We inspect and map power lines, pipelines and steel tanks, and we build and repair our own field equipment. We need an electric multi-rotor survey drone that one crew can take to site in a van.

1. Volume: 20 a year, assembled in our own workshop. It should be a middle-priced product.
2. Payload: 2 kg, hung underneath on four M4 screws on a 100 mm square. Our sensors are up to 150 mm wide, 250 mm long and 250 mm tall, and must clear the ground.
3. Payload plug: M12, A-coded, 8 pins. It needs battery voltage at up to 2 A, CAN, a trigger, a time pulse and an event input.
4. Side gear: a flat place on each side for a strapped-on logger of 70 × 110 mm, counted within the 2 kg.
5. Mass: 9 kg ready to fly, without payload.
6. Endurance: 18 minutes of hover with full payload, with a quarter of the charge left. Batteries must suit our 22.2 V chargers and change without tools.
7. If any one motor, propeller or speed controller fails, it must hold height with full payload and land under control.
8. Size: no more than 1.5 m long or wide with propellers turning. It must pack into 950 × 750 × 560 mm without undoing a screw.
9. Navigation: position and heading must stay reliable beside large steel structures, where a compass can't be trusted.
10. Pilot's view: live video, steerable in flight from straight down to level.
11. Safety: the pilot, and a person standing at the aircraft, must each be able to keep all motors stopped. This must not depend on software.
12. Conditions: −5 to 40 °C, dust and light rain, landing on grass, gravel and concrete.

---

**Lift after a lost motor**

Two needs set the layout: it must hold height after losing any one drive, and it must pack small without undoing a screw. Four single rotors fail the first, because a lost one leaves its corner with no lift. Eight rotors in a flat ring pass it. At the 1.5 m limit such a ring takes eight 420 mm propellers, 1.11 m² of disc. But its motors then stand 1,080 mm across, so the arms would need hinges and latches to pack.

I choose four coaxial pairs on rigid arms, with motors at 780 × 580 mm and 518 mm propellers. Neighbouring discs clear each other by 580 − 518 = 62 mm. The disc area is only 0.84 m², and each lower rotor works in the wash of the upper one. I accept that for arms without joints. The blades fold instead.

The mass target looks hard from the start. Two packs (3.14 kg) and eight motors (1.40 kg) already make half of it. With body, landing gear and wiring I estimate 10.6 kg, so I size everything for 12.6 kg loaded: 124 N, or 31 N a pair.

Ideal hover power is 31^1.5 / √(2 × 1.225 × 0.211) = 240 W a pair, 960 W in all. At 54% overall efficiency that is 1.78 kW, or 80 A at 22.2 V. Two 16 Ah packs give 32 × 0.75 / 80 = 0.30 h, just 18 minutes.

Each drive takes 10 A. About 200 W at the shaft and an estimated 4,000 rpm need 0.48 N m. A 300 rpm/V outrunner gives 0.032 N m per ampere, with 0.55 N m rated and 0.8 at the controller's 26 A limit, so it drives the propeller without a reducer. Two 6 × 13 × 5 ball bearings carry the shaft, and a clip under the lower one takes the upper motor's lift.

With one drive lost, its partner must lift 31 N alone. I estimate its limit at 34 N. Torque grows with thrust, so it needs about 0.8 × 31 / 34 = 0.73 N m, which is above its rating. That is meant for landing, not to finish the job, and how long the motor stands it is to be tested.

An 18 g blade with its mass centre 115 mm out pulls 0.018 × 0.115 × 628² = 820 N at 6,000 rpm. Each blade turns on a 4 mm shoulder screw of class 12.9, held both in a milled 7075 hub and in a clamp plate. The hub takes about 460 N on 1.2 mm of shoulder: 460 / (4 × 1.2) = 96 MPa, a fifth of the 500 or so at which 7075-T6 yields. Fatigue is to be tested.

**A body cut open for the batteries**

An X frame would cross its arms where the packs must sit. An H frame leaves the middle free and lets one straight tube run between the two pods of each beam. The packs are 101 mm wide together and drop through a 129 mm hatch, which leaves 14 mm a side for fingers. A magnetic lid closes it, and two straps hold the packs in a folded sheet cradle.

The hatch takes most of the roof, so the skin can't carry the bending. Two 25 × 1 mm spars cross the body, and two 22 × 1.5 mm longerons join them past the hatch, all in 6061-T6. At a pair's full 54 N the moment at the longeron is 54 × 323.5 = 17.5 N m. With a section modulus of 435 mm³, a spar alone sees 40 MPa, against a yield of about 240.

For the skin I weigh laminate against printed nylon. Laminate is lighter, but needs moulds and handwork for every boss and seat. At 20 a year I print 2 mm PA12 in sections that bond together, with bosses, antenna seats and cable bridges included. Arms are printed with the pod upright, to keep the motor seats' bores round.

Nylon grows about 0.08 mm per metre and kelvin more than aluminium. Over 300 mm and 25 K that is 0.6 mm. So only the tees inside the body hold a spar in epoxy; in the arms it lies in 1 mm of elastic polyurethane.

Each pod gets a turned aluminium seat above and a collar below, drawn together by two M3 rods. The lower motor's seat comes out with three screws, and then a key reaches the upper motor's screws through the pod. Speed controllers sit outside on the arms, under the upper discs, where the wash cools them.

**Wires, heading and stop**

The rear deck carries the power board, with a 25 A fuse for each drive. The front deck carries the autopilot. Arm cables are tied to the longerons, leave under the beam through grommets, and are tied again before the controllers.

Two satellite antennas stand 490 mm apart, so heading comes from position. A relative error of 10 mm is 1.2°. The camera tilts on a small servo: a 20 g head 22 mm off its axis needs 0.004 N m, and the servo is rated at 0.035.

All eight throttle signals pass one hardware gate. It shuts when the latching button on the tail is out, or when the pilot's switch raises a line at the control radio. Only pulling the battery plugs isolates the aircraft.

**Standing over the payload**

Four single legs would weigh less, but they sink into wet ground, and each would lever on the nylon body. I use two closed skids of 22 × 1.5 mm tube, joined by braces and two box bearers. The payload face is 318 mm above the ground, and the top rails leave 170 mm between them. M4 bolts run through payload plate, bearer and tray into aluminium hardpoints, with sleeves so that they don't crush the bearers. The frame is aged after welding, to harden the metal beside the welds. That wins back only part of their strength. For a firm landing I take three times the loaded weight, 371 N; the stress at the welds has yet to be worked out. The tray between bearers and belly reaches out on both sides and carries the loggers.

**Order of work**

The shells are bonded over the longerons; then come antenna jacks, spars and arms, in a jig that keeps the pods parallel. The landing gear bolts on as one frame. Motors follow, then the decks, which go down through the hatch and slide under the ends of the roof, then cradle, camera and most of the wiring. Motor order and stops are tested before the propellers go on.

**Against the brief**

1. 20 a year: no moulds needed, but the hours of printing and assembly aren't shown. Price: not costed. Both must be worked out before release.
2. Payload: mounting met, four M4 on 100 mm. A 250 mm sensor clears the ground by 68 mm, and has 170 mm between the rails for its width and 328 mm between the cross braces for its length.
3. Plug: pins and signals met. A steady 2 A would run the model's 2 A fuse at its full rating, so the outlet must get one of 3 A, which runs at two thirds. It guards the wires, not the socket's contacts. These are rated for 2 A, so a payload must not draw more, and a steady 2 A in the warm body is to be tested.
4. Side gear: met, 89 × 128 mm free between body, rim and screw heads.
5. Mass: missed, about 10.6 kg against 9. The aircraft must lose 1.6 kg, plus what the changes below add, first from the nylon skin and metal landing gear, and how has to be worked out.
6. Endurance: missed on paper, with 18 minutes for the rotors alone and 18 × 80 / 83 = 17.3 with 2 A for the payload and about 1 A for the electronics. At 9 kg the rotors alone get 18 × (12.6 / 11)^1.5 = 22, to be tested. Voltage and tool-free change: met.
7. Lost drive: to be tested. The spare lift is about a tenth, on an estimate, and a sagging pack eats into it. The mass must come down: at 9 kg a pair carries only 27 N.
8. Size: met, 1,298 × 1,098 mm turning. With blades folded inboard it is 842 × about 680 × 504 mm.
9. Position and heading beside steel: to be tested. A tank can hide satellites or reflect their signals, and how to bridge a lost fix has to be worked out.
10. View: met, straight down to 20° above level. Video link: to be tested.
11. Stops: both are there, but strictly missed. The gate needs no software, yet the speed controllers and the control radio that work with it run firmware of their own. Both stops must also open a hard-wired switch in each drive's supply, the pilot's over a second radio link without firmware. No single fault may open more than one of these switches in flight.
12. Weather, heat, cold and all three landing surfaces: to be tested. The controllers are only sleeved, and the motor bearings have shields, not seals; both need better sealing if water or grit gets in.

Some weak spots stay open. Full thrust is 4 × 54 / 124 = 1.7 times the loaded weight, which leaves little for gusts; at 9 kg, which it must reach, it is 4 × 54 / 108 = 2.0. The landing gear has no springs; I estimate that it starts to yield at a level touchdown of about 1 m/s on slippery ground, still to be tested. It needs stronger legs or sprung feet, yet to be sized. The packs join without diodes, so only equally charged ones may fly together. A full one could set an empty one on fire, so the power board must get an ideal diode for each. Even then the packs must start equally charged, or the fuller one carries the hover alone. If one drops out, the other's 80 A fuse carries the whole hover above its rating, 83 A with payload and electronics and 83 × 22.2 / 20 = 92 A if the pack sags to 20 V, so the pilot must land. Pack fuses, plugs and leads must be sized up for a reserve, which adds mass.

The model that follows has none of these changes yet. Stops, diodes, fuses, landing gear, the excess mass and the missing hours and costs hold up its release.

design.py (build123d, millimetres) builds the pieces and their assembly, and ends with product, the parts list, where each made piece names the folder of its shop programs. Part 1 of 3:

FILE: design.py
"""Coaxial eight-rotor survey drone on an H airframe. The nose points to -y; left and right are the pilot's."""

import functools
import math

from build123d import *


# Rotor pattern. Heights in the airframe count from the beams' axis, which is BEAM_Z above the floor.
POD_X, POD_Y, BEAM_Z = 390, 290, 396
CORNERS = {"front right": (-1, -1), "front left": (1, -1), "rear right": (-1, 1), "rear left": (1, 1)}
LEVELS = {"upper": 1, "lower": -1}
HUB_ANGLES = (139, 135, 26, 69, 55, 47, 135, 127)  # upper and lower rotor of each corner
BLADE_LAG = {"front right upper": (0, -1), "front left upper": (1, -1), "front left lower": (4, -8)}

WALL, BOND = 2, 0.2  # bonding faces are sanded to fit
BEAM_H, BEAM_R = 38, 16
BEAM_OUT, BEAM_STRAIGHT, TIP_W = 317.5, 140, 38  # the outer edge and how far it runs straight; width at the pod's axis
TAPER, FLARE_R, FLARE_X = 6, 98, 165  # the inner edge's slope, and the arc that leaves it at FLARE_X
HULL_W, HULL_H, HULL_STRAIGHT = 82, 48, 195  # half sizes
ROOF_L, ROOF_ROUND = 293, 40
BELLY_L, BELLY_ROUND = 266, 22
SHOULDER_W, SHOULDER_H = 16, 27
ROOT_BLEND, POD_BLEND = 12, 19
POD_D, POD_END_D, POD_H, POD_SHOULDER = 62, 56, 110, 14
ARM_SEAM, HULL_SEAM, LAP = 168, -34, 12
PAD_X, PAD_L, PAD_T = 268, 104, 3  # the speed controllers' mounts
INNER_PAD_Y, INNER_PAD_H, OUTER_PAD_Y = 249, 40, 317
SHELF_Z, SHELF_Y = 10, (332, 328)

# Cover and its magnets. It is bonded from two halves that fit the printer
COVER_W, COVER_L, COVER_STRAIGHT, COVER_H = 68, 216, 148, 3.5
HATCH_INSET, COAMING_Z, LEAD_IN_W, LEAD_IN_H = 3.5, 38, 1.5, 2
GASKET_W, GASKET_T, GASKET_GAP = 3, 4, 2.25  # soft urethane foam, 10 kPa at 25 %; squeezed sideways, so that it doesn't lift the cover
LIP_INSET = HATCH_INSET + GASKET_GAP
LIP_W, RIB_X, RIB_Z = 4, 28, 47  # the lip stiffens the cover; its ribs stay clear of the straps and the packs' loops
MAGNET_D, MAGNET_T, MAGNET_Z, MAGNET_TAB = 6, 3, 43, 10
MAGNETS, TAB_TURNS = [(57, 112), (-57, 112), (0, 204)], (0, 180, 90)
FINGER_AT, FINGER_TURN, FINGER_D, FINGER_DEPTH, FINGER_TAB = (39, 217), 63, 22, 9, 16  # a dish in the rear roof, under a tab of the cover

# Structure inside the skin
SPAR_D, SPAR_WALL, SPAR_L, SPAR_SLEEVE_X, ARM_ROOM_X = 25, 1, 730, 290, 350
ELASTIC_BOND, SPACERS, SPACER_W, SPACER_L, SLEEVE_LEAD_IN = 1, 3, 1.5, 10, 1.5  # the polyurethane round a spar in an arm's sleeve, and the ribs that keep it even
BULKHEAD_T = 2
LONGERON_D, LONGERON_WALL, LONGERON_L, LONGERON_X, LONGERON_Z = 22, 1.5, 550, 66.5, -5.5  # they join the spars past the hatch and across the shells' seam
TEE_DEPTH, SADDLE_L, WEB_T = 24, 16, 3
FLOOR_Z, DECK_Z, SHEET = WALL - HULL_H, -40, 1.5
BOSS_D, INSERT_D, INSERT_L = 9, 4, 4
LOUVRE, LOUVRE_PITCH, LOUVRES = (56, 3), 8, 6
HARDPOINT_X, HARDPOINT_D, HARDPOINT_FLANGE, HARDPOINT_H = 45, 10, 20, DECK_Z + HULL_H
GROMMET_AT, GROMMET_HOLE = (130, 267), 16
BRIDGE_H, BRIDGE_Y, BRIDGE_STAGGER = 4, (170, 85, 0, -85, -170), 8  # tie bridges on the side walls
LANES = {"supply": (14, 1), "accessory": (21, -1), "signal": (28, 1), "data": (35, -1)}  # height, and the way that its bridges are staggered
ROOT_TIE_Y, FORK_TIE, FORK_TIE_H = 208, (158, 275), 8  # an arm's harness is tied to the longeron, and to a bridge under the beam
M3_CLEAR, M4_CLEAR, TURNED_EDGE = 3.4, 4.5, 0.5

# Motor: 5210 outrunner, four M3 on a 25 circle below, M3 on a 12 circle and a 4 mm pilot above
MOTOR_D, MOTOR_RIM, MOTOR_H, MOTOR_BASE_T = 59, 20.5, 23, 4
MOTOR_PCD, PROP_PCD, PILOT_D = 25, 12, 4
STATOR_D, STACK_Z, STACK_H, SLOTS, POLES, AIR_GAP, POLE_T = 52, 6.5, 10, 24, 28, 0.3, 1.9
TUBE_D, SHAFT_D, BEARING_D, BEARING_W, BEARING_Z, RACE_D = 18, 6, 13, 5, (2.5, 12.5), 8.2  # bearing 686
CLIP_T, CLIP_GROOVE = 0.7, 5  # DIN 6799
SEAT_FLANGE, SEAT_FLOOR, SEAT_H, SEAT_BORE, POD_BORE, SEAT_PLAY = 1, 4, 11, 47, 52, 0.35  # the play is the bond's gap
SEAT_EYE, SEAT_VENT_D, SEAT_VENT_R = 14, 6, 14
COLLAR_H, COLLAR_FLOOR, COLLAR_BORE, COLLAR_ACCESS = 16, 2.5, 45, 7
POD_ROD_PCD, POD_ROD_L, POD_ROD_OUT = 36, 102, 3
LOWER_SEAT_BORE, LOWER_SEAT_PLAY = 36, 0.05
SEAT_SCREW_R, SEAT_SCREW_Z, SEAT_SCREW_TURNS, SEAT_SCREW_HEAD = 25.5, 7.5, (0, 120, 240), 6.72  # the heads are sunk in the collar
MOTOR_Z = POD_H / 2 + SEAT_FLANGE

# Folding propeller, 20.4 inch
PIVOT_R, HUB_W, HUB_BOSS, HUB_T, CLAMP_T = 20, 18, 17.6, 5.4, 2
ROOT_W, ROOT_T, ROOT_L = 16, 4.5, 12
WASHER, WASHER_T, WAVE_T, WAVE_GAP = (9, 4.3), 0.8, 0.5, 0.7  # a wave washer presses the root between two PTFE washers
PIVOT_D, PIVOT_L, PIVOT_THREAD = 4, 10, 4
PIVOT_BORE, PIVOT_PLAY, HUB_LEAD_IN = PIVOT_D, 0.03, 0.3
PIVOT_POSITION = PIVOT_PLAY  # zone for the pivots' bores in hub and clamp plate, so that any plate fits any hub
HUB_H = HUB_T + ROOT_T + 2 * WASHER_T + WAVE_GAP
PIVOT_SEAT = HUB_H + CLAMP_T - PIVOT_L
FOLD = round(180 - math.degrees(math.asin((HUB_BOSS + ROOT_W) / 2 / PIVOT_R)), 1)  # the root meets the hub's boss
BLADE_ROWS = [  # radius, chord, leading edge ahead of the pivot line, thickness, pitch angle, rise
    (30, 15, 7.5, 4.2, 0, 0), (42, 19, 8.5, 4.6, 12, 0), (60, 29, 10.5, 4.5, 22, 0), (80, 38, 12, 4.2, 23, 0), (100, 41, 13, 3.9, 20, 0), (128, 38, 12.5, 3.4, 17, 0),
    (165, 33, 11.5, 2.9, 13, 0), (205, 27, 10, 2.3, 10, 0), (236, 22, 9, 1.8, 8, 0), (251, 19, 8, 1.5, 7, 0.2), (259, 12, 2, 1.1, 7, 1.5)]
AEROFOIL = [(1, -0.05), (0.7, 0.33), (0.35, 0.55), (0.08, 0.3), (0, -0.05), (0.08, -0.36), (0.35, -0.45), (0.7, -0.33), (1, -0.3)]  # parts of chord and thickness

# Speed controller in its sleeve: place along it, height, thickness
ESC_ROWS = [(-50, 19, 10), (-11, 19, 11), (-5, 26, 12), (46, 26, 12), (53, 20, 8)]
ESC_X, ESC_INNER_Z, ESC_OUTER_Z, ESC_TAPE = 269, -3, -5, 1
BULLET_D, BULLET_X, BULLET_Z, BULLET_PITCH = 5.2, 40, 4, 5.8  # three phase sockets sunk in its end
ESC_TIE_X, TIE_W, TIE_T, TIE_HEAD, TIE_PLAY = 10, 2.5, 1, (4.7, 5, 3.6), 1  # a cable tie round the controller and its mount

# Tray
TRAY_W, TRAY_L, TRAY_RIM = 174, 125, 10  # half sizes; rim height
BEND_R, FLANGE_CORNER = 1.5, 2
EDGE_BREAK = 0.3  # milled on the cut edges of tray and bearers, which are too long to tumble
TRAY_Z = -HULL_H - SHEET
END_RIM_X = 79  # the end rims stop short of the belly
SIDE_SLOTS, END_SLOTS, SLOT_IN, SLOT_UP = ((39, 42), (93, 30)), ((132, 40),), 6, 4  # middle and length; reach from the outside
TRAY_SCREW_X = 119
TRAY_WINDOWS, WINDOW_R = [(0, 128, 116), (95, 128, 34), (-95, 128, 34)], 10  # under the belly

# Landing gear, in heights above the floor
BEARER, BEARER_WALL, BEARER_L, BEARER_Y = 20, 1.5, 320, 68
SLEEVE_D, SLEEVE_L = 8, BEARER - BEARER_WALL
BEARER_HOLES = ((HARDPOINT_X, SLEEVE_D + 0.5), (TRAY_SCREW_X, 12))  # place, and size in the lower wall for sleeve or socket spanner
BEARER_Z = BEAM_Z + TRAY_Z - BEARER / 2
SKID_D, SKID_WALL, SKID_BEND, SKID_GAP = 22, 1.5, 44, 1
BEARER_SADDLE = 5  # the bearers are let so deep onto the straight of the top rails
SKID_TOP = Vector(96, 104, BEARER_Z - (BEARER + SKID_D) / 2 + BEARER_SADDLE)  # corners of the centre line
SKID_FOOT = Vector(252, 310, SKID_D / 2)
LEG = SKID_TOP - SKID_FOOT
SKID_RISE = math.hypot(LEG.X, LEG.Z)
BRACE_D, BRACE_WALL, CROSS_Z, SIDE_Z = 20, 1, 215, 178
VENT_D, COPE_D, BRACE_SHORT = 3, SKID_D + 0.1, 2
PAYLOAD_PLATE, PAYLOAD_T, PAYLOAD_SQUARE, PAYLOAD_STANDOFF_D = (120, 156), 2, 100, 7.1

# Packs, decks and electronics
PACK_W, PACK_L, PACK_H, PACK_GAP, PACK_PAD, END_PAD_T = 50, 200, 76, 1, 4, 3
PACK_X, PACK_Z, PACKS_W = (PACK_W + PACK_GAP) / 2, DECK_Z + SHEET + PACK_PAD, 2 * PACK_W + PACK_GAP
PACK_SOCKET_D, PACK_SOCKET_L, PACK_SOCKET_Z, PACK_PITCH = 12, 14.5, 54, 12.5  # AS150, in the rear end
LOOP_W, LOOP_L, LOOP_H, LOOP_T = 20, 56, 5, 1.2
CRADLE_W, CRADLE_L, CRADLE_FRONT, CRADLE_REAR = PACKS_W + 8, PACK_L + 2 * (SHEET + END_PAD_T), 54, 30  # the low walls leave the packs' ends free to grip
END_PAD, END_PAD_Z = (94, 10), {-1: (-18, 7), 1: (-18,)}  # on the front and the rear wall
CRADLE_SCREWS = [(20, 78), (-20, 78)]
STRAP_Y, STRAP_W, STRAP_T, STRAP_LAP, STRAP_SLOT = 50, 20, 1.5, 84, 2
DECK_W, DECK_Y, DECK_SLIDE = 100, (106, 243), 90  # a deck comes down through the hatch, and slides under its dome
DECK_SCREWS = [(32, 111), (-32, 111), (12, 196), (-12, 196)]
STANDOFF_D, STANDOFF_L = 4.2, 8
BOARD_W, BOARD_L, BOARD_T, BOARD_Y, BOARD_HOLE, BOARD_CORNER = 106, 76, 1.6, 153, 3.2, 3
BOARD_HOLES = [(x, y) for x in (43, -43) for y in (33, -33)]
BOARD_Z = DECK_Z + STANDOFF_L
PACK_PADS, LEAD_HOLE = {"J1": (25, 25), "J2": (-25, 25)}, 5.6  # the pack leads are soldered into the power board, and end in shrouded anti-spark plugs
MODULE_W, MODULE_L, MODULE_X, MODULE_Y = 34, 40, 29, 221  # satellite receivers and radios
MODULE_HOLES = [(13, -16), (-13, 16)]
MODULE_SOCKET, VIDEO_SOCKET, RECEIVER_PORT, RADIO_PORTS = (2, -15), (-10, -15), (6, 16), ((-2, 16), (10, 16))
SOCKET_H, PORT_H = 4.2, 1.2  # JST GH and U.FL
AUTOPILOT, AUTOPILOT_H = 40, 22
AUTOPILOT_HOLES = [(0, 15), (0, -15)]
AUTOPILOT_SOCKET = (23, 5.4, 3)  # Hirose DF17, 80 pins at 0.5
COMPUTER_W, COMPUTER_L, COMPUTER_Z = 70, 32, -3
COMPUTER_HOLES = [(x, y) for x in (31, -31) for y in (12, -12)]
COMPUTER_SOCKETS = {"serial": ((21, 0), 6), "camera": ((21, 9), 4), "video": ((-21, 9), 4)}  # place and number of pins
BUTTON_AT, BUTTON_D, BUTTON_PITCH, BUTTON_THREAD, BUTTON_L, BUTTON_NUT, BUTTON_FLATS = (0, 285, 36), 12, 0.75, 12, 20, 3, 14  # on the tail's dome
OUTLET_Y, OUTLET_D, OUTLET_PITCH, OUTLET_FACE, OUTLET_TAIL, OUTLET_CUP = 228, 16, 1.5, 10, 9, 4  # the payload's socket in the belly: M12, A-coded, 8 pins, IEC 61076-2-101
OUTLET_FLANGE, OUTLET_NUT, OUTLET_MATE, OUTLET_DEEP, OUTLET_CORE, OUTLET_PCD = (20, 3), (19, 3), 12, 9, 8.4, 5.5

# Antennas, on SMA bulkhead jacks (1/4-36 thread)
GNSS_Y, GNSS_D, GNSS_H = 245, 28, 60
WHIP_X, WHIP_Y, WHIP_D, WHIP_L, COUPLING_L = 101, 258, 7.5, 48, 11
SMA_D, SMA_PITCH, SMA_HOLE, SMA_L, SMA_FLATS, SMA_NUT = 6.35, 0.706, 6.7, 13, 8, 2
JACK_WALL, JACK_LEAD, JACK_FLATS, JACK_HEX = 4, (11, 0, -5.5), 9, 2

# Camera, about its tilt axis
CAMERA_Y, CAMERA_Z, TILT = -291, -56, 110
HEAD_D, DOME_Z, RIM_Z, BEZEL_Z, BEZEL_T = 38, -13, -20, -27, 3
LUG_X, LUG_R, CHEEK_W, CHEEK_Z = (-4, 6), 5, 13, -10.5
SERVO_CHEEK, PIN_CHEEK = (-9.5, -4.5), (6.5, 10.5)
FORK_TOP, FORK_T, FORK_SCREWS = -BEAM_H / 2 - CAMERA_Z, 4, [(33, -7), (-33, -7)]
SERVO_L, SERVO_W, SERVO_MID, SERVO_EARS, EAR_T, SERVO_DOWN, SERVO_UP = 20, 8.4, 5.8, 25, 1.5, 13, 4
SPLINE_D, SPLINE_FLAT, PIN_D, PIN_L, PRINT_PLAY = 4, 1.5, 3, 8, 0.3
SENSOR_W, SENSOR_Z, LENS_D, CAMERA_LEAD, BEZEL_SCREW_X, TAPPING_PILOT = 20, -19.5, 13, (1, 9), 14.5, 1.7
NOSE_HOLE_D, NOSE_HOLE_Y, NOSE_HOLE_Z = 12, 264.5, -30
TIE_BAR_X, TIE_BAR_Y, TIE_BAR_Z = 4.5, 249, -36

UP = (Align.CENTER, Align.CENTER, Align.MIN)
DOWN = (Align.CENTER, Align.CENTER, Align.MAX)


# ---------------------------------------------------------------- features that many pieces use

def post(d, z0, z1, at=((0, 0),), mode=Mode.ADD):
    """Upright cylinders from z0 to z1 in the part being built."""
    with Locations(*[(x, y, z0) for x, y in at]):
        Cylinder(d / 2, z1 - z0, align=UP, mode=mode)


def bore(d, z0, z1, at=((0, 0),)):
    post(d, z0, z1, at, Mode.SUBTRACT)


def block(xs, ys, zs, mode=Mode.ADD):
    """A box between the given limits in the part being built."""
    with Locations(tuple(sum(limits) / 2 for limits in (xs, ys, zs))):
        Box(*(abs(b - a) for a, b in (xs, ys, zs)), mode=mode)


def hexagon(flats, z0, z1, mode=Mode.ADD):
    with BuildPart() as prism:
        with BuildSketch(Plane.XY.offset(z0)):
            RegularPolygon(flats / 2, 6, major_radius=False)
        extrude(amount=z1 - z0)
    add(prism.part, mode=mode)


def circle_of(d, count, start=0):
    turns = [math.radians(start + 360 * k / count) for k in range(count)]
    return [(round(d / 2 * math.cos(t), 4), round(d / 2 * math.sin(t), 4)) for t in turns]


def four(x, y):
    return [(x, y), (-x, y), (-x, -y), (x, -y)]


def frame(origin, x_dir, z_dir):
    return Plane(origin, x_dir=x_dir, z_dir=z_dir).location


def ring(outside, inside, height):
    with BuildPart() as part:
        post(outside, 0, height)
        bore(inside, 0, height)
    return part.part


# ---------------------------------------------------------------- airframe

def inner_edge(x):
    return POD_Y - TIP_W / 2 - (POD_X - x) * math.tan(math.radians(TAPER))


def outer_edge(x):
    return BEAM_OUT - (BEAM_OUT - POD_Y - TIP_W / 2) * ((x - BEAM_STRAIGHT) / (POD_X - BEAM_STRAIGHT)) ** 2


def plan(z, w, l, straight):
    """The fuselage's kind of outline: straight sides and two full, round ends."""
    bulge = straight + (l - straight) * 4 / 3
    with BuildSketch(Plane.XY.offset(z)) as outline:
        with BuildLine():
            for s in (1, -1):
                Bezier((s * w, s * straight), (s * w, s * bulge), (-s * w, s * bulge), (-s * w, s * straight))
                Line((-s * w, s * straight), (-s * w, -s * straight))
        make_face()
    return outline.sketch


def cover_plan(z, inset=0):
    return plan(z, COVER_W - inset, COVER_L - inset, COVER_STRAIGHT)


@functools.cache
def hull(inset=0):
    """The fuselage as a solid, lofted from belly to roof; with an inset, the room inside it."""
    side = HULL_H - SHOULDER_H
    rows = [(side * (2 * f - 1), HULL_W - inset, BELLY_L - inset + (ROOF_L - BELLY_L) * f * f * (3 - 2 * f)) for f in (0.2, 0.4, 0.6, 0.8)]
    turns = [math.radians(a) for a in (0, 20, 40, 60, 80)]
    for way, length, nose in ((1, ROOF_L, ROOF_ROUND), (-1, BELLY_L, BELLY_ROUND)):
        for t in turns:
            rise, out = math.sin(t) / math.sin(turns[-1]), math.cos(t)
            rows.append((way * (side + (SHOULDER_H - inset) * rise), HULL_W - SHOULDER_W + (SHOULDER_W - inset) * out, length - nose + (nose - inset) * out))
    with BuildPart() as body:
        loft([plan(*row, HULL_STRAIGHT) for row in sorted(rows)])
    return body.part


@functools.cache
def beam(inset=0):
    """One cross beam from pod to pod: a tapered slab with round edges that flares into the fuselage."""
    slope, flare = math.radians(TAPER), FLARE_R + inset
    cx, cy = FLARE_X + FLARE_R * math.sin(slope), inner_edge(FLARE_X) - FLARE_R * math.cos(slope)
    tip = outer_edge(POD_X) - inset
    with BuildPart() as slab:
        with BuildSketch():
            with BuildLine():
                for s in (1, -1):
                    start = (s * (cx - flare * math.sin(slope)), cy + flare * math.cos(slope))
                    Polyline((s * POD_X, tip), (s * POD_X, inner_edge(POD_X) + inset / math.cos(slope)), start)
                    RadiusArc(start, (s * (cx - flare), cy), -s * flare)
                    TangentArc((s * BEAM_STRAIGHT, BEAM_OUT - inset), (s * POD_X, tip), tangent=(s, 0))
                Line((cx - flare, cy), (flare - cx, cy))
                Line((-BEAM_STRAIGHT, BEAM_OUT - inset), (BEAM_STRAIGHT, BEAM_OUT - inset))
            make_face()
        extrude(amount=BEAM_H / 2 - inset, both=True)
        fillet([e for e in slab.edges().filter_by(Plane.XY) if abs(e.center().X) < POD_X - 1 and e.center().Y > cy + 1], BEAM_R - inset)
    return slab.part


def seam_section(plane, inset):
    """The beam's section at the arm's seam, about the spar's axis."""
    near, far = inner_edge(ARM_SEAM) - POD_Y, outer_edge(ARM_SEAM) - POD_Y
    with BuildSketch(plane) as section:
        with Locations(((near + far) / 2, 0)):
            RectangleRounded(far - near - 2 * inset, BEAM_H - 2 * inset, BEAM_R - inset)
    return section.sketch


def station(x):
    """The plane across the spar at x."""
    return Plane((x, POD_Y, 0), x_dir=(0, 1, 0), z_dir=(1, 0, 0))


def tie_bridge(height=BRIDGE_H):
    """Stands on a wall along z; the wires lie along x on its top, and the tie passes under it."""
    with BuildPart() as bridge:
        block((-5, 5), (-2.5, 2.5), (-1, height))
        block((-2.5, 2.5), (-2.5, 2.5), (-1, height - WALL), Mode.SUBTRACT)
    return bridge.part


def bridge_place(side, lane, y):
    """A place in a lane of a side wall, square to the wall where that curves into the roof."""
    z, stagger = LANES[lane]
    wide, high = SHOULDER_W - WALL, SHOULDER_H - WALL
    t = math.asin(max(0, z + SHOULDER_H - HULL_H) / high)
    return frame((side * (HULL_W - SHOULDER_W + wide * math.cos(t)), y + stagger * math.copysign(BRIDGE_STAGGER, y), z), (0, 1, 0), (-side * high * math.cos(t), 0, -wide * math.sin(t)))


def wall_bridges(y, lanes=LANES):
    with Locations(*[bridge_place(side, lane, y) for side in (1, -1) for lane in lanes]):
        add(tie_bridge())


LONGERON_AXES = [frame((s * LONGERON_X, 0, LONGERON_Z), (1, 0, 0), (0, 1, 0)) for s in (1, -1)]
JACK_SEATS = [Pos(0, GNSS_Y, HULL_H - JACK_WALL), *[frame((-up * WHIP_X, WHIP_Y, up * (BEAM_H / 2 - JACK_WALL)), (2 * up, -1, 0), (0, 0, up)) for up in (1, -1)]]
BUTTON_SEAT = frame(BUTTON_AT, (1, 0, 0), (0, 1, 1))


def longeron_seats():
    """On each side a tee that joins the longeron to the spar, and a saddle beside the hardpoint."""
    half, mouth = LONGERON_D / 2 + BOND + WALL, LONGERON_L / 2 - TEE_DEPTH
    with BuildPart() as saddles:
        for s in (1, -1):
            across = (s * (LONGERON_X - 7), s * HULL_W)
            block(across, (BEARER_Y - SADDLE_L / 2, BEARER_Y + SADDLE_L / 2), (LONGERON_Z - half, LONGERON_Z + 5))
            block(across, (BEARER_Y - WEB_T / 2, BEARER_Y + WEB_T / 2), (-HULL_H, LONGERON_Z))
        add(hull(WALL / 2), mode=Mode.INTERSECT)
    with BuildPart() as part:
        for s, axis in zip((1, -1), LONGERON_AXES):
            with Locations(axis):
                post(2 * half, mouth, POD_Y)
            with Locations(station(s * LONGERON_X).location):
                post(SPAR_D + 2 * (BOND + WALL), -half - 1, half + 1)
                block((mouth + 2 - POD_Y, BEAM_OUT - POD_Y), (-BEAM_H / 2, BEAM_H / 2), (-WEB_T / 2, WEB_T / 2))
        add(beam(WALL / 2), mode=Mode.INTERSECT)
        add(saddles.part)
        with Locations(station(0).location):
            bore(SPAR_D + 2 * BOND, -ARM_SEAM, ARM_SEAM)
        with Locations(*[frame((s * LONGERON_X + end * (half + 1), POD_Y, 0), (0, 1, 0), (-end, 0, 0)) for s, end in four(1, 1)]):
            Cone(SPAR_D / 2 + 1, SPAR_D / 2, 1, align=UP, mode=Mode.SUBTRACT)
        with Locations(*[axis * Pos(0, 0, mouth) for axis in LONGERON_AXES]):
            bore(LONGERON_D + 2 * BOND, -mouth, TEE_DEPTH)
            Cone(LONGERON_D / 2 + 1, LONGERON_D / 2, 1, align=UP, mode=Mode.SUBTRACT)
    return part.part


@functools.cache
def shell():
    """What the front and the rear shell have in common, with the beam toward +y."""
    socket = ARM_SEAM - LAP - BULKHEAD_T
    with BuildPart() as room:
        add(beam(WALL))
        block((WALL - socket, socket - WALL), (0, BEAM_OUT), (-BEAM_H, BEAM_H), Mode.INTERSECT)
        add(hull(WALL))
    with BuildPart() as part:
        add(hull())
        add(beam())
        fillet(new_edges(hull(), beam(), combined=part.part), ROOT_BLEND)
        block((-ARM_SEAM, ARM_SEAM), (2 * HULL_SEAM, BEAM_OUT + 1), (-2 * HULL_H, 2 * HULL_H), Mode.INTERSECT)
        add(room.part, mode=Mode.SUBTRACT)
        for s in (1, -1):  # sockets for bulkhead and arm, with a shoulder to stop on
            extrude(seam_section(station(s * ARM_SEAM), WALL), -s * (LAP + BULKHEAD_T), mode=Mode.SUBTRACT)
            extrude(seam_section(station(s * socket), 2 * WALL), -s * 2 * WALL, mode=Mode.SUBTRACT)
        # hatch with its coaming and the magnets' tabs
        extrude(cover_plan(COAMING_Z, HATCH_INSET - WALL), HULL_H - COAMING_Z - WALL / 2)
        extrude(cover_plan(COAMING_Z, HATCH_INSET), HULL_H, mode=Mode.SUBTRACT)
        loft([cover_plan(HULL_H + (f - 1) * LEAD_IN_H, HATCH_INSET - f * LEAD_IN_W) for f in (-0.25, 1.25)], mode=Mode.SUBTRACT)  # lead-in, wider than the gasket
        with BuildSketch(Plane.XY.offset(MAGNET_Z)):
            with Locations(*[Location((*at, 0), turn) * Pos(MAGNET_TAB / 2, 0) for at, turn in zip(MAGNETS, TAB_TURNS)]):
                SlotCenterToCenter(MAGNET_TAB, MAGNET_TAB)
        extrude(amount=COAMING_Z + 0.5 - MAGNET_Z)
        bore(MAGNET_D + 2 * BOND, MAGNET_Z - MAGNET_T, MAGNET_Z, MAGNETS)
        # floor: bosses for deck and cradle, holes for the hardpoints
        post(BOSS_D, FLOOR_Z - 1, DECK_Z, DECK_SCREWS + CRADLE_SCREWS)
        bore(INSERT_D, DECK_Z - INSERT_L - 1.5, DECK_Z, DECK_SCREWS + CRADLE_SCREWS)
        bore(HARDPOINT_D + 2 * BOND, -HULL_H, FLOOR_Z, four(HARDPOINT_X, BEARER_Y)[:2])
        with BuildSketch(Plane.XY.offset(FLOOR_Z)):  # slots for air, water and the buzzer's sound; the deck over them stops spray
            with Locations((0, BOARD_Y)), GridLocations(0, LOUVRE_PITCH, 1, LOUVRES):
                SlotOverall(*LOUVRE)
        extrude(amount=WALL + 1, both=True, mode=Mode.SUBTRACT)
        # thickened seats for the antenna jacks, with pockets that keep them from turning; holes for the grommets
        for seat, d in zip(JACK_SEATS, (GNSS_D + 4, 22, 22)):
            with Locations(seat):
                post(d, 0, JACK_WALL - WALL / 2)
                post(JACK_FLATS + 3 * WALL, -JACK_HEX, 0)
                hexagon(JACK_FLATS + PRINT_PLAY, -JACK_HEX, 0, Mode.SUBTRACT)
                bore(SMA_HOLE, 0, JACK_WALL)
        bore(GROMMET_HOLE, -BEAM_H / 2, 0, four(*GROMMET_AT)[:2])
        add(longeron_seats())
        wall_bridges(BRIDGE_Y[1])
        with Locations(*[frame((*at, -BEAM_H / 2), (1, 0, 0), (0, 0, -1)) for at in four(*FORK_TIE)[:2]]):
            add(tie_bridge(FORK_TIE_H))
    return part.part


def make_rear_shell():
    with BuildPart() as button_boss:
        with Locations(BUTTON_SEAT):
            post(BUTTON_FLATS + 7, -JACK_WALL - BUTTON_NUT, 0)
        add(hull(WALL / 2), mode=Mode.INTERSECT)
    with BuildPart() as dish:
        post(FINGER_D, HULL_H - FINGER_DEPTH, HULL_H, [FINGER_AT])
        fillet(dish.edges().group_by(Axis.Z)[0], 4)
    with BuildPart() as part:
        add(shell())
        block((-ARM_SEAM, ARM_SEAM), (-ROOF_L, HULL_SEAM), (-2 * HULL_H, 2 * HULL_H), Mode.SUBTRACT)
        wall_bridges(BRIDGE_Y[0], list(LANES)[1:])
        wall_bridges(BRIDGE_Y[2])
        post(FINGER_D + 2 * WALL, HULL_H - FINGER_DEPTH - WALL, HULL_H - WALL / 2, [FINGER_AT])
        add(dish.part, mode=Mode.SUBTRACT)
        add(button_boss.part)
        with Locations(BUTTON_SEAT):  # flat seat for the arming button, and a pocket that holds its nut
            bore(BUTTON_D + 4, 0, JACK_WALL)
            bore(BUTTON_D + PRINT_PLAY, -JACK_WALL, 0)
            hexagon(BUTTON_FLATS + PRINT_PLAY, -JACK_WALL - BUTTON_NUT, -JACK_WALL, Mode.SUBTRACT)
    return part.part


NOSE_GROMMET = Location((0, NOSE_HOLE_Y, NOSE_HOLE_Z), (90, 0, 0))


def make_front_shell():
    """Built with its beam toward +y, like the rear shell, and turned round in the aircraft."""
    seam = -HULL_SEAM
    camera_screws = [(-x, -CAMERA_Y - y) for x, y in FORK_SCREWS]
    with BuildPart() as tongue:  # laps into the rear shell
        for inset, reach in ((WALL + BOND, -LAP), (WALL / 2, 2 * WALL)):
            with BuildPart():
                add(hull(inset))
                block((-HULL_W, HULL_W), (seam, seam + reach), (-HULL_H, COAMING_Z - WALL), Mode.INTERSECT)
        add(hull(2 * WALL), mode=Mode.SUBTRACT)
    with BuildPart() as tie_bar:  # for the wires from the camera
        add(hull(WALL / 2))
        block((-HULL_W, HULL_W), (TIE_BAR_Y - 5, TIE_BAR_Y + 5), (TIE_BAR_Z - WALL, TIE_BAR_Z), Mode.INTERSECT)
        with Locations(*[Location((s * TIE_BAR_X, TIE_BAR_Y, TIE_BAR_Z), 90) for s in (1, -1)]):
            add(tie_bridge())
    with BuildPart() as part:
        add(shell())
        block((-ARM_SEAM, ARM_SEAM), (-ROOF_L, seam), (-2 * HULL_H, 2 * HULL_H), Mode.SUBTRACT)
        add([tongue.part, tie_bar.part])
        post(BOSS_D, 1 - BEAM_H / 2, INSERT_L + 2 - BEAM_H / 2, camera_screws)
        bore(INSERT_D, -BEAM_H / 2, 0, camera_screws)
        bore(OUTLET_D + PRINT_PLAY, -HULL_H, FLOOR_Z, [(0, OUTLET_Y)])
        wall_bridges(BRIDGE_Y[0], ["accessory", "data"])
        with Locations(NOSE_GROMMET):  # flat seat for the grommet of the camera's wires
            post(NOSE_HOLE_D + 9, 0, 7.5)
            bore(NOSE_HOLE_D + 5, WALL, 9)
            bore(NOSE_HOLE_D + 5, -5, 0)
            bore(NOSE_HOLE_D, 0, WALL)
    return part.part


SEAT_SCREWS = [Rot(0, 0, turn) * Location((SEAT_SCREW_R, 0, -SEAT_SCREW_Z), (0, 90, 0)) for turn in SEAT_SCREW_TURNS]  # from the lower motor's foot


def controller_place(sx, sy, up):
    """The face of a speed controller's mount: the inner one for an upper motor, the outer one for a lower."""
    y, z = (INNER_PAD_Y, ESC_INNER_Z) if up > 0 else (OUTER_PAD_Y, ESC_OUTER_Z)
    return frame((sx * ESC_X, sy * y, z), (sx, 0, 0), (0, -sy * up, 0))


def tie_band(width, thickness):
    """A band round a speed controller, its tape and its mount, whose face is on z = 0."""
    _, height, thick = ESC_ROWS[2]
    with BuildPart() as band:
        with BuildSketch(Plane.YZ.offset(ESC_TIE_X)):
            with Locations((0, (thick + ESC_TAPE - PAD_T) / 2)):
                RectangleRounded(height + 2 * thickness, thick + ESC_TAPE + PAD_T + 2 * thickness, thickness + 0.5)
                Rectangle(height, thick + ESC_TAPE + PAD_T, mode=Mode.SUBTRACT)
        extrude(amount=width / 2, both=True)
    return band.part


@functools.cache
def make_arm():
    """Outer arm and pod, rear left and front right."""
    top, waist = POD_H / 2, POD_H / 2 - POD_SHOULDER
    axis = Axis((POD_X, POD_Y, 0), (0, 0, 1))
    meridian = Plane((POD_X, POD_Y, 0), x_dir=(1, 0, 0), z_dir=(0, -1, 0))
    pad = (PAD_X - PAD_L / 2, PAD_X + PAD_L / 2)
    with BuildPart() as pod:
        with BuildSketch(meridian):
            with BuildLine():
                Polyline((POD_END_D / 2, top), (0, top), (0, -top), (POD_END_D / 2, -top))
                Line((POD_D / 2, waist), (POD_D / 2, -waist))
                for s in (1, -1):
                    TangentArc((POD_D / 2, s * waist), (POD_END_D / 2, s * top), tangent=(0, s))
            make_face()
        revolve(axis=axis)
    with BuildPart() as room:
        add(beam(WALL))
        block((ARM_SEAM + 2 * WALL, ARM_ROOM_X), (0, BEAM_OUT), (-BEAM_H, BEAM_H), Mode.INTERSECT)
        block((ESC_X + ESC_TIE_X - 4, ESC_X + ESC_TIE_X + 4), (OUTER_PAD_Y - 8, BEAM_OUT), (-BEAM_H, BEAM_H), Mode.SUBTRACT)  # rib behind the outer tie
        with Locations(station(0).location):  # the spar's sleeve, on a web from the skin above and below
            bore(SPAR_D + 2 * (ELASTIC_BOND + WALL), SPAR_SLEEVE_X, ARM_ROOM_X)
            block((-WEB_T / 2, WEB_T / 2), (-BEAM_H / 2, BEAM_H / 2), (SPAR_SLEEVE_X, ARM_ROOM_X), Mode.SUBTRACT)
    with BuildPart() as part:
        add(beam())
        block((ARM_SEAM, POD_X + 1), (0, BEAM_OUT), (-BEAM_H, BEAM_H), Mode.INTERSECT)
        bare = part.part
        add(pod.part)
        fillet(new_edges(bare, pod.part, combined=part.part), POD_BLEND)
        # upright pad on two webs inside, pad under a shelf outside
        block(pad, (INNER_PAD_Y, INNER_PAD_Y + PAD_T), (-BEAM_H / 2, INNER_PAD_H - BEAM_H / 2))
        for s in (1, -1):
            block(pad, (INNER_PAD_Y, POD_Y), (s * SHELF_Z, s * (SHELF_Z + WALL)))
        block(pad, (OUTER_PAD_Y - PAD_T, OUTER_PAD_Y), (1 - BEAM_H / 2, SHELF_Z))
        block(pad, (POD_Y, OUTER_PAD_Y), (-SHELF_Z, SHELF_Z))
        with BuildSketch(Plane.XY.offset(SHELF_Z)):
            Polygon((pad[0], POD_Y), (pad[1], POD_Y), (pad[1], SHELF_Y[1]), (pad[0], SHELF_Y[0]), align=None)
        extrude(amount=PAD_T)
        # spigot, with a lead-in
        extrude(seam_section(station(ARM_SEAM), WALL + BOND), -LAP)
        chamfer(part.faces().sort_by(Axis.X)[0].edges(), 0.5)
        add(room.part, mode=Mode.SUBTRACT)
        extrude(seam_section(station(ARM_SEAM - LAP), 2 * WALL), LAP + 2 * WALL, mode=Mode.SUBTRACT)
        # the pod's room, with a bore for the motor seat above and for the collar below
        def end_of(z):
            return [(POD_D / 2 - WALL, z - COLLAR_H - 2), (POD_BORE / 2, z - COLLAR_H + 1), (POD_BORE / 2, z - 0.4), (POD_BORE / 2 + 0.4, z), (POD_D, z), (POD_D, top + 1), (0, top + 1)]

        with BuildSketch(meridian):
            Polygon(*end_of(top), *[(r, -z) for r, z in end_of(top - SEAT_FLANGE)[::-1]], align=None)
        revolve(axis=axis, mode=Mode.SUBTRACT)
        with Locations(station(SPAR_SLEEVE_X).location):
            Cylinder(SPAR_D / 2 + ELASTIC_BOND, POD_X - SPAR_SLEEVE_X, align=UP, mode=Mode.SUBTRACT)
            with PolarLocations(SPAR_D / 2, SPACERS, 90):
                block((BOND, ELASTIC_BOND + WALL / 2), (-SPACER_W / 2, SPACER_W / 2), (0, SPACER_L))
            Cone(SPAR_D / 2 + SLEEVE_LEAD_IN, SPAR_D / 2, SLEEVE_LEAD_IN, align=UP, mode=Mode.SUBTRACT)
        with Locations(*[frame((POD_X, POD_Y, -MOTOR_Z), (-1, 0, 0), (0, 0, -1)) * screw for screw in SEAT_SCREWS]):  # the seat screws pass the skin
            bore(SEAT_SCREW_HEAD + 2 * PRINT_PLAY, -1, 6)
        # tunnels for the speed controllers' ties
        with Locations(*[controller_place(1, 1, up) for up in (1, -1)]):
            add(tie_band(TIE_W + TIE_PLAY, TIE_T + TIE_PLAY), mode=Mode.SUBTRACT)
    return part.part


def make_mirrored_arm():
    """Front left and rear right."""
    with BuildPart() as part:
        mirror(make_arm(), about=Plane.YZ)
    return part.part


def tube(d, wall, length):
    with BuildPart() as part:
        with BuildSketch(Plane.YZ):
            Circle(d / 2)
            Circle(d / 2 - wall, mode=Mode.SUBTRACT)
        extrude(amount=length / 2, both=True)
    return part.part


def make_spar():
    return tube(SPAR_D, SPAR_WALL, SPAR_L)


def make_longeron():
    return tube(LONGERON_D, LONGERON_WALL, LONGERON_L)


def make_bulkhead():
    with BuildPart() as part:
        extrude(seam_section(Plane.XY, WALL + BOND), BULKHEAD_T)
        bore(SPAR_D + 2 * BOND, 0, BULKHEAD_T)
        bore(18, 0, BULKHEAD_T, [(-26, 0)])  # lets air and water through
    return part.part


def make_hardpoint():
    with BuildPart() as part:
        post(HARDPOINT_D, 0, HARDPOINT_H)
        chamfer(part.edges().filter_by(GeomType.CIRCLE), TURNED_EDGE)
        post(HARDPOINT_FLANGE, WALL, 2 * WALL)
        bore(4, 0, HARDPOINT_H)
    return part.part


def cover(seam):
    """One half of the raised cover, from the seam toward +y."""
    top, lip = HULL_H + COVER_H, HULL_H - GASKET_T
    with BuildPart() as part:
        extrude(cover_plan(HULL_H), COVER_H)
        fillet(part.edges().group_by(Axis.Z)[-1], 2)
        extrude(cover_plan(lip, LIP_INSET), GASKET_T)  # lip that carries the gasket into the hatch
        extrude(cover_plan(lip, LIP_INSET + LIP_W), top - 2.2 - lip, mode=Mode.SUBTRACT)
        for y, z in ((seam + 1, lip), ((seam + MAGNETS[0][1]) / 2, RIB_Z), (MAGNETS[0][1], lip)):  # ribs; the first is the bonding flange
            block((LIP_INSET + 1 - COVER_W, COVER_W - LIP_INSET - 1), (y - 1, y + 1), (z, top - 1))
        for x in (RIB_X, -RIB_X):
            block((x - 1, x + 1), (seam, MAGNETS[2][1] - 1.5), (RIB_Z, top - 1))
        post(BOSS_D, MAGNET_Z, top - 1, MAGNETS)
        bore(MAGNET_D + 2 * BOND, MAGNET_Z, MAGNET_Z + MAGNET_T, MAGNETS)
        block((-HULL_W, HULL_W), (-ROOF_L, seam + BOND / 4), (0, top), Mode.SUBTRACT)
    return part.part


def make_rear_cover():
    with BuildPart() as part:
        add(cover(HULL_SEAM))
        with BuildSketch(Plane.XY.offset(HULL_H)):  # a finger hooks under this tab
            with Locations(Location((*FINGER_AT, 0), FINGER_TURN) * Pos(-FINGER_D / 2, 0)):
                RectangleRounded(FINGER_TAB, FINGER_TAB, 5)
        extrude(amount=COVER_H - 0.5)
    return part.part


def make_front_cover():
    return cover(-HULL_SEAM)


def make_gasket():
    with BuildPart() as part:
        extrude(cover_plan(0, LIP_INSET - GASKET_W), GASKET_T)
        extrude(cover_plan(0, LIP_INSET), GASKET_T, mode=Mode.SUBTRACT)
    return part.part


# ---------------------------------------------------------------- tray, decks and landing gear

def flange(length, height):
    """A bend and its upright leg: it leaves the sheet's edge at the origin toward +x."""
    outside = BEND_R + SHEET
    with BuildPart() as part:
        with BuildSketch(Plane.XZ):
            with Locations((0, outside)):
                Circle(outside)
                Circle(BEND_R, mode=Mode.SUBTRACT)
            Rectangle(outside, outside, align=(Align.MIN, Align.MIN), mode=Mode.INTERSECT)
            with Locations((BEND_R, outside)):
                Rectangle(SHEET, height - outside, align=(Align.MIN, Align.MIN))
        extrude(amount=length / 2, both=True)
        fillet(part.edges().filter_by(Axis.X).group_by(Axis.Z)[-1], FLANGE_CORNER)
    return part.part


TRAY_FLAT = (TRAY_W - BEND_R - SHEET, TRAY_L - BEND_R - SHEET)
TRAY_RIMS = [  # direction, distance of the bend, the rims' spans along it, slots
    *[(turn, TRAY_FLAT[1], [(-TRAY_FLAT[0], -END_RIM_X), (END_RIM_X, TRAY_FLAT[0])], END_SLOTS) for turn in (90, 270)],
    *[(turn, TRAY_FLAT[0], [(-TRAY_FLAT[1], TRAY_FLAT[1])], SIDE_SLOTS) for turn in (0, 180)]]


def tray_floor():
    with BuildSketch() as floor:
        Rectangle(2 * TRAY_FLAT[0], 2 * TRAY_FLAT[1])
        with Locations(*four(TRAY_SCREW_X, BEARER_Y), *four(HARDPOINT_X, BEARER_Y)):
            Circle(M4_CLEAR / 2, mode=Mode.SUBTRACT)
        for y, w, l in TRAY_WINDOWS:
            with Locations((0, y)):
                RectangleRounded(w, l, WINDOW_R, mode=Mode.SUBTRACT)
    return floor.sketch


def make_tray():
    # The rims are folded, so their corners stay open
    with BuildPart() as part:
        extrude(tray_floor(), SHEET)
        for turn, reach, spans, slots in TRAY_RIMS:
            with Locations(Rot(0, 0, turn) * Pos(reach, 0, 0)):
                for start, end in spans:
                    with Locations((0, (start + end) / 2)):
                        add(flange(end - start, TRAY_RIM))
                for middle, length in slots:  # strap slots run through the bend
                    for y in (middle, -middle):
                        block((BEND_R + SHEET - SLOT_IN, SLOT_IN), (y - length / 2, y + length / 2), (-1, SLOT_UP), Mode.SUBTRACT)
    return part.part


CRADLE_FLAT = CRADLE_L / 2 - BEND_R - SHEET


def cradle_floor():
    with BuildSketch() as floor:
        Rectangle(CRADLE_W, 2 * CRADLE_FLAT)
        with Locations(*four(*CRADLE_SCREWS[0])):
            Circle(M3_CLEAR / 2, mode=Mode.SUBTRACT)
        with Locations(*four(24, 46)):
            RectangleRounded(28, 44, 12, mode=Mode.SUBTRACT)
        with Locations(*four((PACKS_W + STRAP_SLOT) / 2, STRAP_Y)):  # the straps stay threaded here
            RectangleRounded(STRAP_SLOT, STRAP_W + 3, 0.8, mode=Mode.SUBTRACT)
    return floor.sketch


def cradle_wall_holes(plane):
    """In the front wall, with heights from the cradle's underside: the computer's standoffs and a window."""
    with BuildSketch(plane) as holes:
        with Locations(*[(x, COMPUTER_Z - DECK_Z + y) for x, y in COMPUTER_HOLES]):
            Circle(STANDOFF_D / 2)
        with Locations((0, CRADLE_FRONT / 2)):
            RectangleRounded(44, 30, 8)
    return holes.sketch


def make_cradle():
    with BuildPart() as part:
        extrude(cradle_floor(), SHEET)
        for turn, height in ((-90, CRADLE_FRONT), (90, CRADLE_REAR)):
            with Locations(Rot(0, 0, turn) * Pos(CRADLE_FLAT, 0, 0)):
                add(flange(CRADLE_W, height))
        extrude(cradle_wall_holes(Plane.XZ), CRADLE_L, mode=Mode.SUBTRACT)
    return part.part


def make_pack_pad():
    """It holds the cells clear of the cradle's screws, which a key reaches through its holes."""
    with BuildPart() as part:
        with BuildSketch():
            RectangleRounded(PACKS_W - 3, PACK_L - 6, 5)
        extrude(amount=PACK_PAD)
        bore(7, 0, PACK_PAD, four(*CRADLE_SCREWS[0]))
    return part.part


def make_end_pad():
    with BuildPart() as part:
        with BuildSketch():
            RectangleRounded(*END_PAD, 2)
        extrude(amount=END_PAD_T)
    return part.part


DECK_STANDOFFS = [(x, BOARD_Y + y) for x, y in BOARD_HOLES] + [(s * MODULE_X + x, MODULE_Y + y) for s in (1, -1) for x, y in MODULE_HOLES]


def make_deck():
    """It is closed under its board, as a baffle over the belly's slots."""
    with BuildPart() as part:
        with BuildSketch():
            with Locations((0, sum(DECK_Y) / 2)):
                RectangleRounded(DECK_W, DECK_Y[1] - DECK_Y[0], 10)
            with Locations((0, DECK_Y[1])):  # slides past the payload's socket
                SlotCenterToCenter(2 * (DECK_Y[1] - OUTLET_Y), OUTLET_D + 2, rotation=90, mode=Mode.SUBTRACT)
        extrude(amount=SHEET)
        bore(M3_CLEAR, 0, SHEET, DECK_SCREWS)
        bore(STANDOFF_D, 0, SHEET, DECK_STANDOFFS)
    return part.part


def make_payload_plate():
    # Payload face: the feet of four M4 standoffs on a 100 square, which reach past the leg bolts' heads
    with BuildPart() as part:
        with BuildSketch():
            RectangleRounded(*PAYLOAD_PLATE, 8)
            RectangleRounded(PAYLOAD_PLATE[0] - 42, PAYLOAD_PLATE[1] - 40, 12, mode=Mode.SUBTRACT)
        extrude(amount=PAYLOAD_T)
        bore(M4_CLEAR, 0, PAYLOAD_T, four(HARDPOINT_X, BEARER_Y))
        bore(PAYLOAD_STANDOFF_D, 0, PAYLOAD_T, four(PAYLOAD_SQUARE / 2, PAYLOAD_SQUARE / 2))
    return part.part


def leg_at(z):
    """The centre line of the rear left leg at a height above the floor."""
    return SKID_FOOT + LEG * ((z - SKID_FOOT.Z) / LEG.Z)


def make_skid():
    """One tube bent to a closed trapezium, lying flat: the runner is on the x axis."""
    # The ends are butt-welded in the top rail but for a vent; the seam is drawn as a gap
    half = [(SKID_GAP / 2, SKID_RISE), (SKID_TOP.Y, SKID_RISE), (SKID_FOOT.Y, 0)]
    with BuildPart() as part:
        with BuildLine() as path:
            FilletPolyline(*half, *[(-x, y) for x, y in half[::-1]], radius=SKID_BEND)
        with BuildSketch(Plane((*half[0], 0), x_dir=(0, 0, 1), z_dir=(1, 0, 0))):
            Circle(SKID_D / 2)
            Circle(SKID_D / 2 - SKID_WALL, mode=Mode.SUBTRACT)
        sweep(path=path.wire())
    return part.part


# Half the distance between the legs' centre lines, and the legs' lean from square
CROSS_BRACE = (leg_at(CROSS_Z).X, math.degrees(math.asin(-LEG.X / LEG.length)))
SIDE_BRACE = (leg_at(SIDE_Z).Y, math.degrees(math.asin(-LEG.Y / LEG.length)))

def brace(half, lean):
    """A tube along x, coped at both ends to legs that lean together toward +z."""
    with BuildPart() as part:
        with BuildSketch(Plane.YZ):
            Circle(BRACE_D / 2)
            Circle(BRACE_D / 2 - BRACE_WALL, mode=Mode.SUBTRACT)
        extrude(amount=half - BRACE_SHORT, both=True)
        with Locations(*[Location((s * half, 0, 0), (0, -s * lean, 90 - 90 * s)) for s in (1, -1)]):
            Cylinder(COPE_D / 2, 4 * BRACE_D, mode=Mode.SUBTRACT)
            block((0, SKID_D), (-SKID_D, SKID_D), (-2 * BRACE_D, 2 * BRACE_D), Mode.SUBTRACT)
        bore(VENT_D, -BRACE_D, 0)
    return part.part


def make_cross_brace():
    return brace(*CROSS_BRACE)


def make_side_brace():
    return brace(*SIDE_BRACE)


def make_bearer():
    with BuildPart() as part:
        with BuildSketch(Plane.YZ):
            Rectangle(BEARER, BEARER)
            Rectangle(BEARER - 2 * BEARER_WALL, BEARER - 2 * BEARER_WALL, mode=Mode.SUBTRACT)
        extrude(amount=BEARER_L / 2, both=True)
        for x, below in BEARER_HOLES:
            bore(M4_CLEAR, 0, BEARER, [(x, 0), (-x, 0)])
            bore(below, -BEARER, 0, [(x, 0), (-x, 0)])
        with Locations(*[Location((s * SKID_TOP.X, 0, SKID_TOP.Z - BEARER_Z), (90, 0, 0)) for s in (1, -1)]):  # saddles for the skids
            Cylinder(COPE_D / 2, BEARER, mode=Mode.SUBTRACT)
    return part.part


def make_sleeve():
    """Keeps a leg bolt from crushing the bearer."""
    with BuildPart() as part:
        post(SLEEVE_D, 0, SLEEVE_L)
        chamfer(part.edges().group_by(Axis.Z)[-1], TURNED_EDGE)
        bore(M4_CLEAR, 0, BEARER)
    return part.part


# ---------------------------------------------------------------- rotor drives

MOTOR_HOLES, SEAT_VENTS = circle_of(MOTOR_PCD, 4), circle_of(2 * SEAT_VENT_R, 4, 45)
POD_RODS, COLLAR_HOLES = circle_of(POD_ROD_PCD, 2, 45), circle_of(POD_ROD_PCD, 2, -45)  # the rods' upper ends stand in the vents of the motor's base


def seat_cup(pilot, inside, vents):
    """A cup that carries a motor on z = 0."""
    with BuildPart() as part:
        post(pilot, -SEAT_H, 0)
        chamfer(part.edges().group_by(Axis.Z)[0], TURNED_EDGE)
        post(POD_END_D, -SEAT_FLANGE, 0)
        bore(inside, -SEAT_H, -SEAT_FLOOR)
        bore(SEAT_EYE, -SEAT_FLOOR, 0)
        bore(M3_CLEAR, -SEAT_FLOOR, 0, MOTOR_HOLES)
        bore(SEAT_VENT_D, -SEAT_FLOOR, 0, vents)  # cooling air, and the pod's drain
    return part.part


def make_motor_seat():
    """Bonded into the top of the pod; two threaded rods from the collar draw its flange down."""
    with BuildPart() as part:
        add(seat_cup(POD_BORE - SEAT_PLAY, SEAT_BORE, SEAT_VENTS[1::2]))
        bore(3, -SEAT_FLOOR, 0, POD_RODS)
    return part.part


def make_lower_seat():
    """It pilots in the collar. With it out, a key reaches the upper motor's screws."""
    with BuildPart() as part:
        add(seat_cup(COLLAR_BORE - LOWER_SEAT_PLAY, LOWER_SEAT_BORE, SEAT_VENTS))
        with Locations(*SEAT_SCREWS):
            bore(3, -9, 0)
    return part.part


def make_pod_collar():
    """Bonded into the bottom of the pod, so that the lower seat and its screws bear on metal. The seat's flange lies on z = 0."""
    with BuildPart() as part:
        post(POD_BORE - SEAT_PLAY, -COLLAR_H, 0)
        chamfer(part.edges().group_by(Axis.Z)[0], TURNED_EDGE)
        post(POD_END_D, -SEAT_FLANGE, 0)
        bore(COLLAR_BORE, COLLAR_FLOOR - COLLAR_H, 0)
        chamfer(part.edges().group_by(Axis.Z)[-1].sort_by(SortBy.RADIUS)[0], TURNED_EDGE)
        bore(SEAT_EYE, -COLLAR_H, 0)
        bore(COLLAR_ACCESS, -COLLAR_H, 0, MOTOR_HOLES)  # these guide the upper motor's screws and their key
        bore(M3_CLEAR, -COLLAR_H, 0, COLLAR_HOLES)
        with Locations(*[Pos(0, 0, SEAT_FLANGE) * screw for screw in SEAT_SCREWS]):
            bore(M3_CLEAR, -5, 0)
            with Locations((0, 0, (3 - SEAT_SCREW_HEAD) / 2)):  # countersink for ISO 10642 M3
                Cone(1.5, 4.5, 3, align=UP, mode=Mode.SUBTRACT)
    return part.part


def make_motor_base():
    top = BEARING_Z[1] + BEARING_W
    with BuildPart() as part:
        post(MOTOR_D, 0, MOTOR_BASE_T)
        chamfer(part.edges().group_by(Axis.Z)[0], 1.5)
        with PolarLocations(MOTOR_D / 2, 17, 20, 340):  # air slots round the rim
            Box(7, 4, 3.6, mode=Mode.SUBTRACT)
        bore(11, 0, MOTOR_BASE_T, circle_of(37, 4, 45))
        block((MOTOR_D / 2 - 3, MOTOR_D / 2 + 1.5), (-5.5, 5.5), (0.2, MOTOR_BASE_T))  # outlet of the three leads
        post(TUBE_D, 0, top)
        bore(3, 0, MOTOR_BASE_T, MOTOR_HOLES)
        bore(BEARING_D - 1.5, 0, top)
        bore(BEARING_D, 0, BEARING_Z[0] + BEARING_W)
        bore(BEARING_D, BEARING_Z[1], top)
    return part.part


def make_motor_stator():
    with BuildPart() as part:
        with BuildSketch(Plane.XY.offset(STACK_Z)):
            Circle(STATOR_D / 2)
            Circle(STATOR_D / 2 - 1, mode=Mode.SUBTRACT)
            with PolarLocations(STATOR_D / 2, SLOTS, 180 / SLOTS):  # slot openings
                Rectangle(4, 1.6, mode=Mode.SUBTRACT)
            with PolarLocations(STATOR_D / 2 - 5.5, SLOTS):  # teeth
                Rectangle(10, 2)
            Circle(STATOR_D / 2 - 9.5)
            Circle(TUBE_D / 2, mode=Mode.SUBTRACT)
        extrude(amount=STACK_H)
    return part.part


def make_motor_windings():
    inner, top = STATOR_D / 2 - 9, STACK_Z + STACK_H
    with BuildPart() as coil:
        with BuildSketch(Plane.YZ.offset(inner)):
            with Locations((0, STACK_Z + STACK_H / 2)):
                RectangleRounded(4.2, STACK_H + 3.6, 1.8)
                Rectangle(2, STACK_H, mode=Mode.SUBTRACT)
        extrude(amount=7.5)
    with BuildPart() as part:
        post(2 * inner + 2, top + 0.3, top + 1.3)  # the links from coil to coil
        bore(2 * inner - 3, top, top + 2)
        with PolarLocations(0, SLOTS):
            add(coil.part)
    return part.part


def make_motor_bell():
    rim, inside, seat = MOTOR_D / 2, STATOR_D / 2 + AIR_GAP + POLE_T, HUB_W / 2
    low, bearing = MOTOR_BASE_T + 0.5, BEARING_Z[1] + BEARING_W
    with BuildPart() as part:
        with BuildSketch(Plane.XZ):
            Polygon((inside, low), (rim, low), (rim, MOTOR_RIM - 6), (rim - 0.4, MOTOR_RIM - 5.6), (rim, MOTOR_RIM - 5.2), (rim, MOTOR_RIM - 0.6), (rim - 0.8, MOTOR_RIM),
                    (seat + 2, MOTOR_H - 0.6), (seat, MOTOR_H), (SHAFT_D / 2, MOTOR_H), (SHAFT_D / 2, bearing), (RACE_D / 2 - 0.1, bearing), (RACE_D / 2 - 0.1, bearing + 0.7),
                    (seat, bearing + 0.7), (seat + 2, MOTOR_H - 2.6), (inside, MOTOR_RIM - 1.6), align=None)
        revolve(axis=Axis.Z)
        with BuildSketch(Plane.XY.offset(bearing)) as vents:  # windows between six spokes
            Circle(inside - 2)
            Circle(inside - 9, mode=Mode.SUBTRACT)
            with PolarLocations(0, 3, 0, 180):
                Rectangle(MOTOR_D, 7, mode=Mode.SUBTRACT)
            fillet(vents.vertices(), 1.5)
        extrude(amount=MOTOR_H, mode=Mode.SUBTRACT)
        bore(3, bearing, MOTOR_H, circle_of(PROP_PCD, 4))
    return part.part


def make_motor_magnets():
    inside = STATOR_D / 2 + AIR_GAP
    with BuildPart() as part:
        post(2 * (inside + POLE_T), STACK_Z - 1.5, STACK_Z + STACK_H + 0.5)
        bore(2 * inside, 0, MOTOR_H)
        with Locations((0, 0, STACK_Z - 0.5)):
            with PolarLocations(inside, POLES):
                Box(3 * POLE_T, 1.2, MOTOR_H, align=UP, mode=Mode.SUBTRACT)
    return part.part


def make_motor_shaft():
    with BuildPart() as part:
        post(PILOT_D - PIVOT_PLAY, MOTOR_H, MOTOR_H + 4)
        chamfer(part.edges().group_by(Axis.Z)[-1], 0.4)
        post(SHAFT_D, BEARING_Z[0], MOTOR_H)
        post(CLIP_GROOVE, 0.5, BEARING_Z[0])
        post(SHAFT_D, 0.5, BEARING_Z[0] - CLIP_T - 0.05)
    return part.part


def make_motor_clip():
    with BuildPart() as part:
        add(ring(RACE_D, CLIP_GROOVE, CLIP_T))
        block((0, RACE_D), (-2, 2), (0, CLIP_T), Mode.SUBTRACT)
    return part.part


def make_bearing_outer_ring():
    return ring(BEARING_D, RACE_D + 0.4, BEARING_W)


def make_bearing_inner_ring():
    return ring(RACE_D, SHAFT_D, BEARING_W)


PIVOTS, HUB_SCREWS = circle_of(2 * PIVOT_R, 2), circle_of(PROP_PCD, 2)


def make_hub():
    with BuildPart() as part:
        with BuildSketch():
            SlotCenterToCenter(2 * PIVOT_R, HUB_W)
        extrude(amount=HUB_T)
        post(HUB_BOSS, 0, HUB_H)
        bore(PILOT_D, 0, HUB_H)
        Cone(PILOT_D / 2 + HUB_LEAD_IN, PILOT_D / 2 - HUB_LEAD_IN, 2 * HUB_LEAD_IN, align=UP, mode=Mode.SUBTRACT)
        bore(M3_CLEAR, 0, HUB_H, HUB_SCREWS)
        bore(3, 0, HUB_T, PIVOTS)
        bore(PIVOT_BORE, PIVOT_SEAT, HUB_T, PIVOTS)  # the shoulder, not the thread, takes the blade's pull
    return part.part


def make_clamp_plate():
    with BuildPart() as part:
        with BuildSketch():
            SlotCenterToCenter(2 * PIVOT_R, ROOT_W + 1)
        extrude(amount=CLAMP_T)
        bore(PILOT_D, 0, CLAMP_T)
        bore(M3_CLEAR, 0, CLAMP_T, HUB_SCREWS)
        bore(PIVOT_BORE, 0, CLAMP_T, PIVOTS)
    return part.part


def blade(spin):
    """About its pivot, along +x. It turns anticlockwise from above for spin 1, and lifts toward +z."""
    with BuildPart() as part:
        for radius, chord, lead, thick, pitch, rise in BLADE_ROWS:
            with BuildSketch(Plane(Plane.YZ.offset(radius - PIVOT_R).location * Location((0, rise, 0), spin * pitch))):
                with BuildLine():
                    skin = Spline(*[(spin * (lead - chord * u), thick * v) for u, v in AEROFOIL])
                    Line(skin @ 1, skin @ 0)
                make_face()
        loft()
        post(ROOT_W, -ROOT_T / 2, ROOT_T / 2)
        block((0, ROOT_L), (-ROOT_W / 2, ROOT_W / 2), (-ROOT_T / 2, ROOT_T / 2))
        bore(PIVOT_D + 0.1, -ROOT_T, ROOT_T)
    return part.part


def make_anticlockwise_blade():
    return blade(1)


def make_clockwise_blade():
    return blade(-1)


def make_blade_washer():
    return ring(*WASHER, WASHER_T)


def make_wave_washer():
    # DIN 137, drawn flat
    return ring(*WASHER, WAVE_T)


def make_pivot_screw():
    """Shoulder screw; the shoulder's end is on z = 0."""
    with BuildPart() as part:
        post(8, PIVOT_L, PIVOT_L + 2.4)
        fillet(part.edges().group_by(Axis.Z)[-1], 1.5)
        hexagon(2.5, PIVOT_L + 0.9, PIVOT_L + 2.4, Mode.SUBTRACT)
        post(PIVOT_D - PIVOT_PLAY, 0, PIVOT_L)
        post(3, -PIVOT_THREAD, 0)
        chamfer(part.edges().group_by(Axis.Z)[0], 0.3)
    return part.part
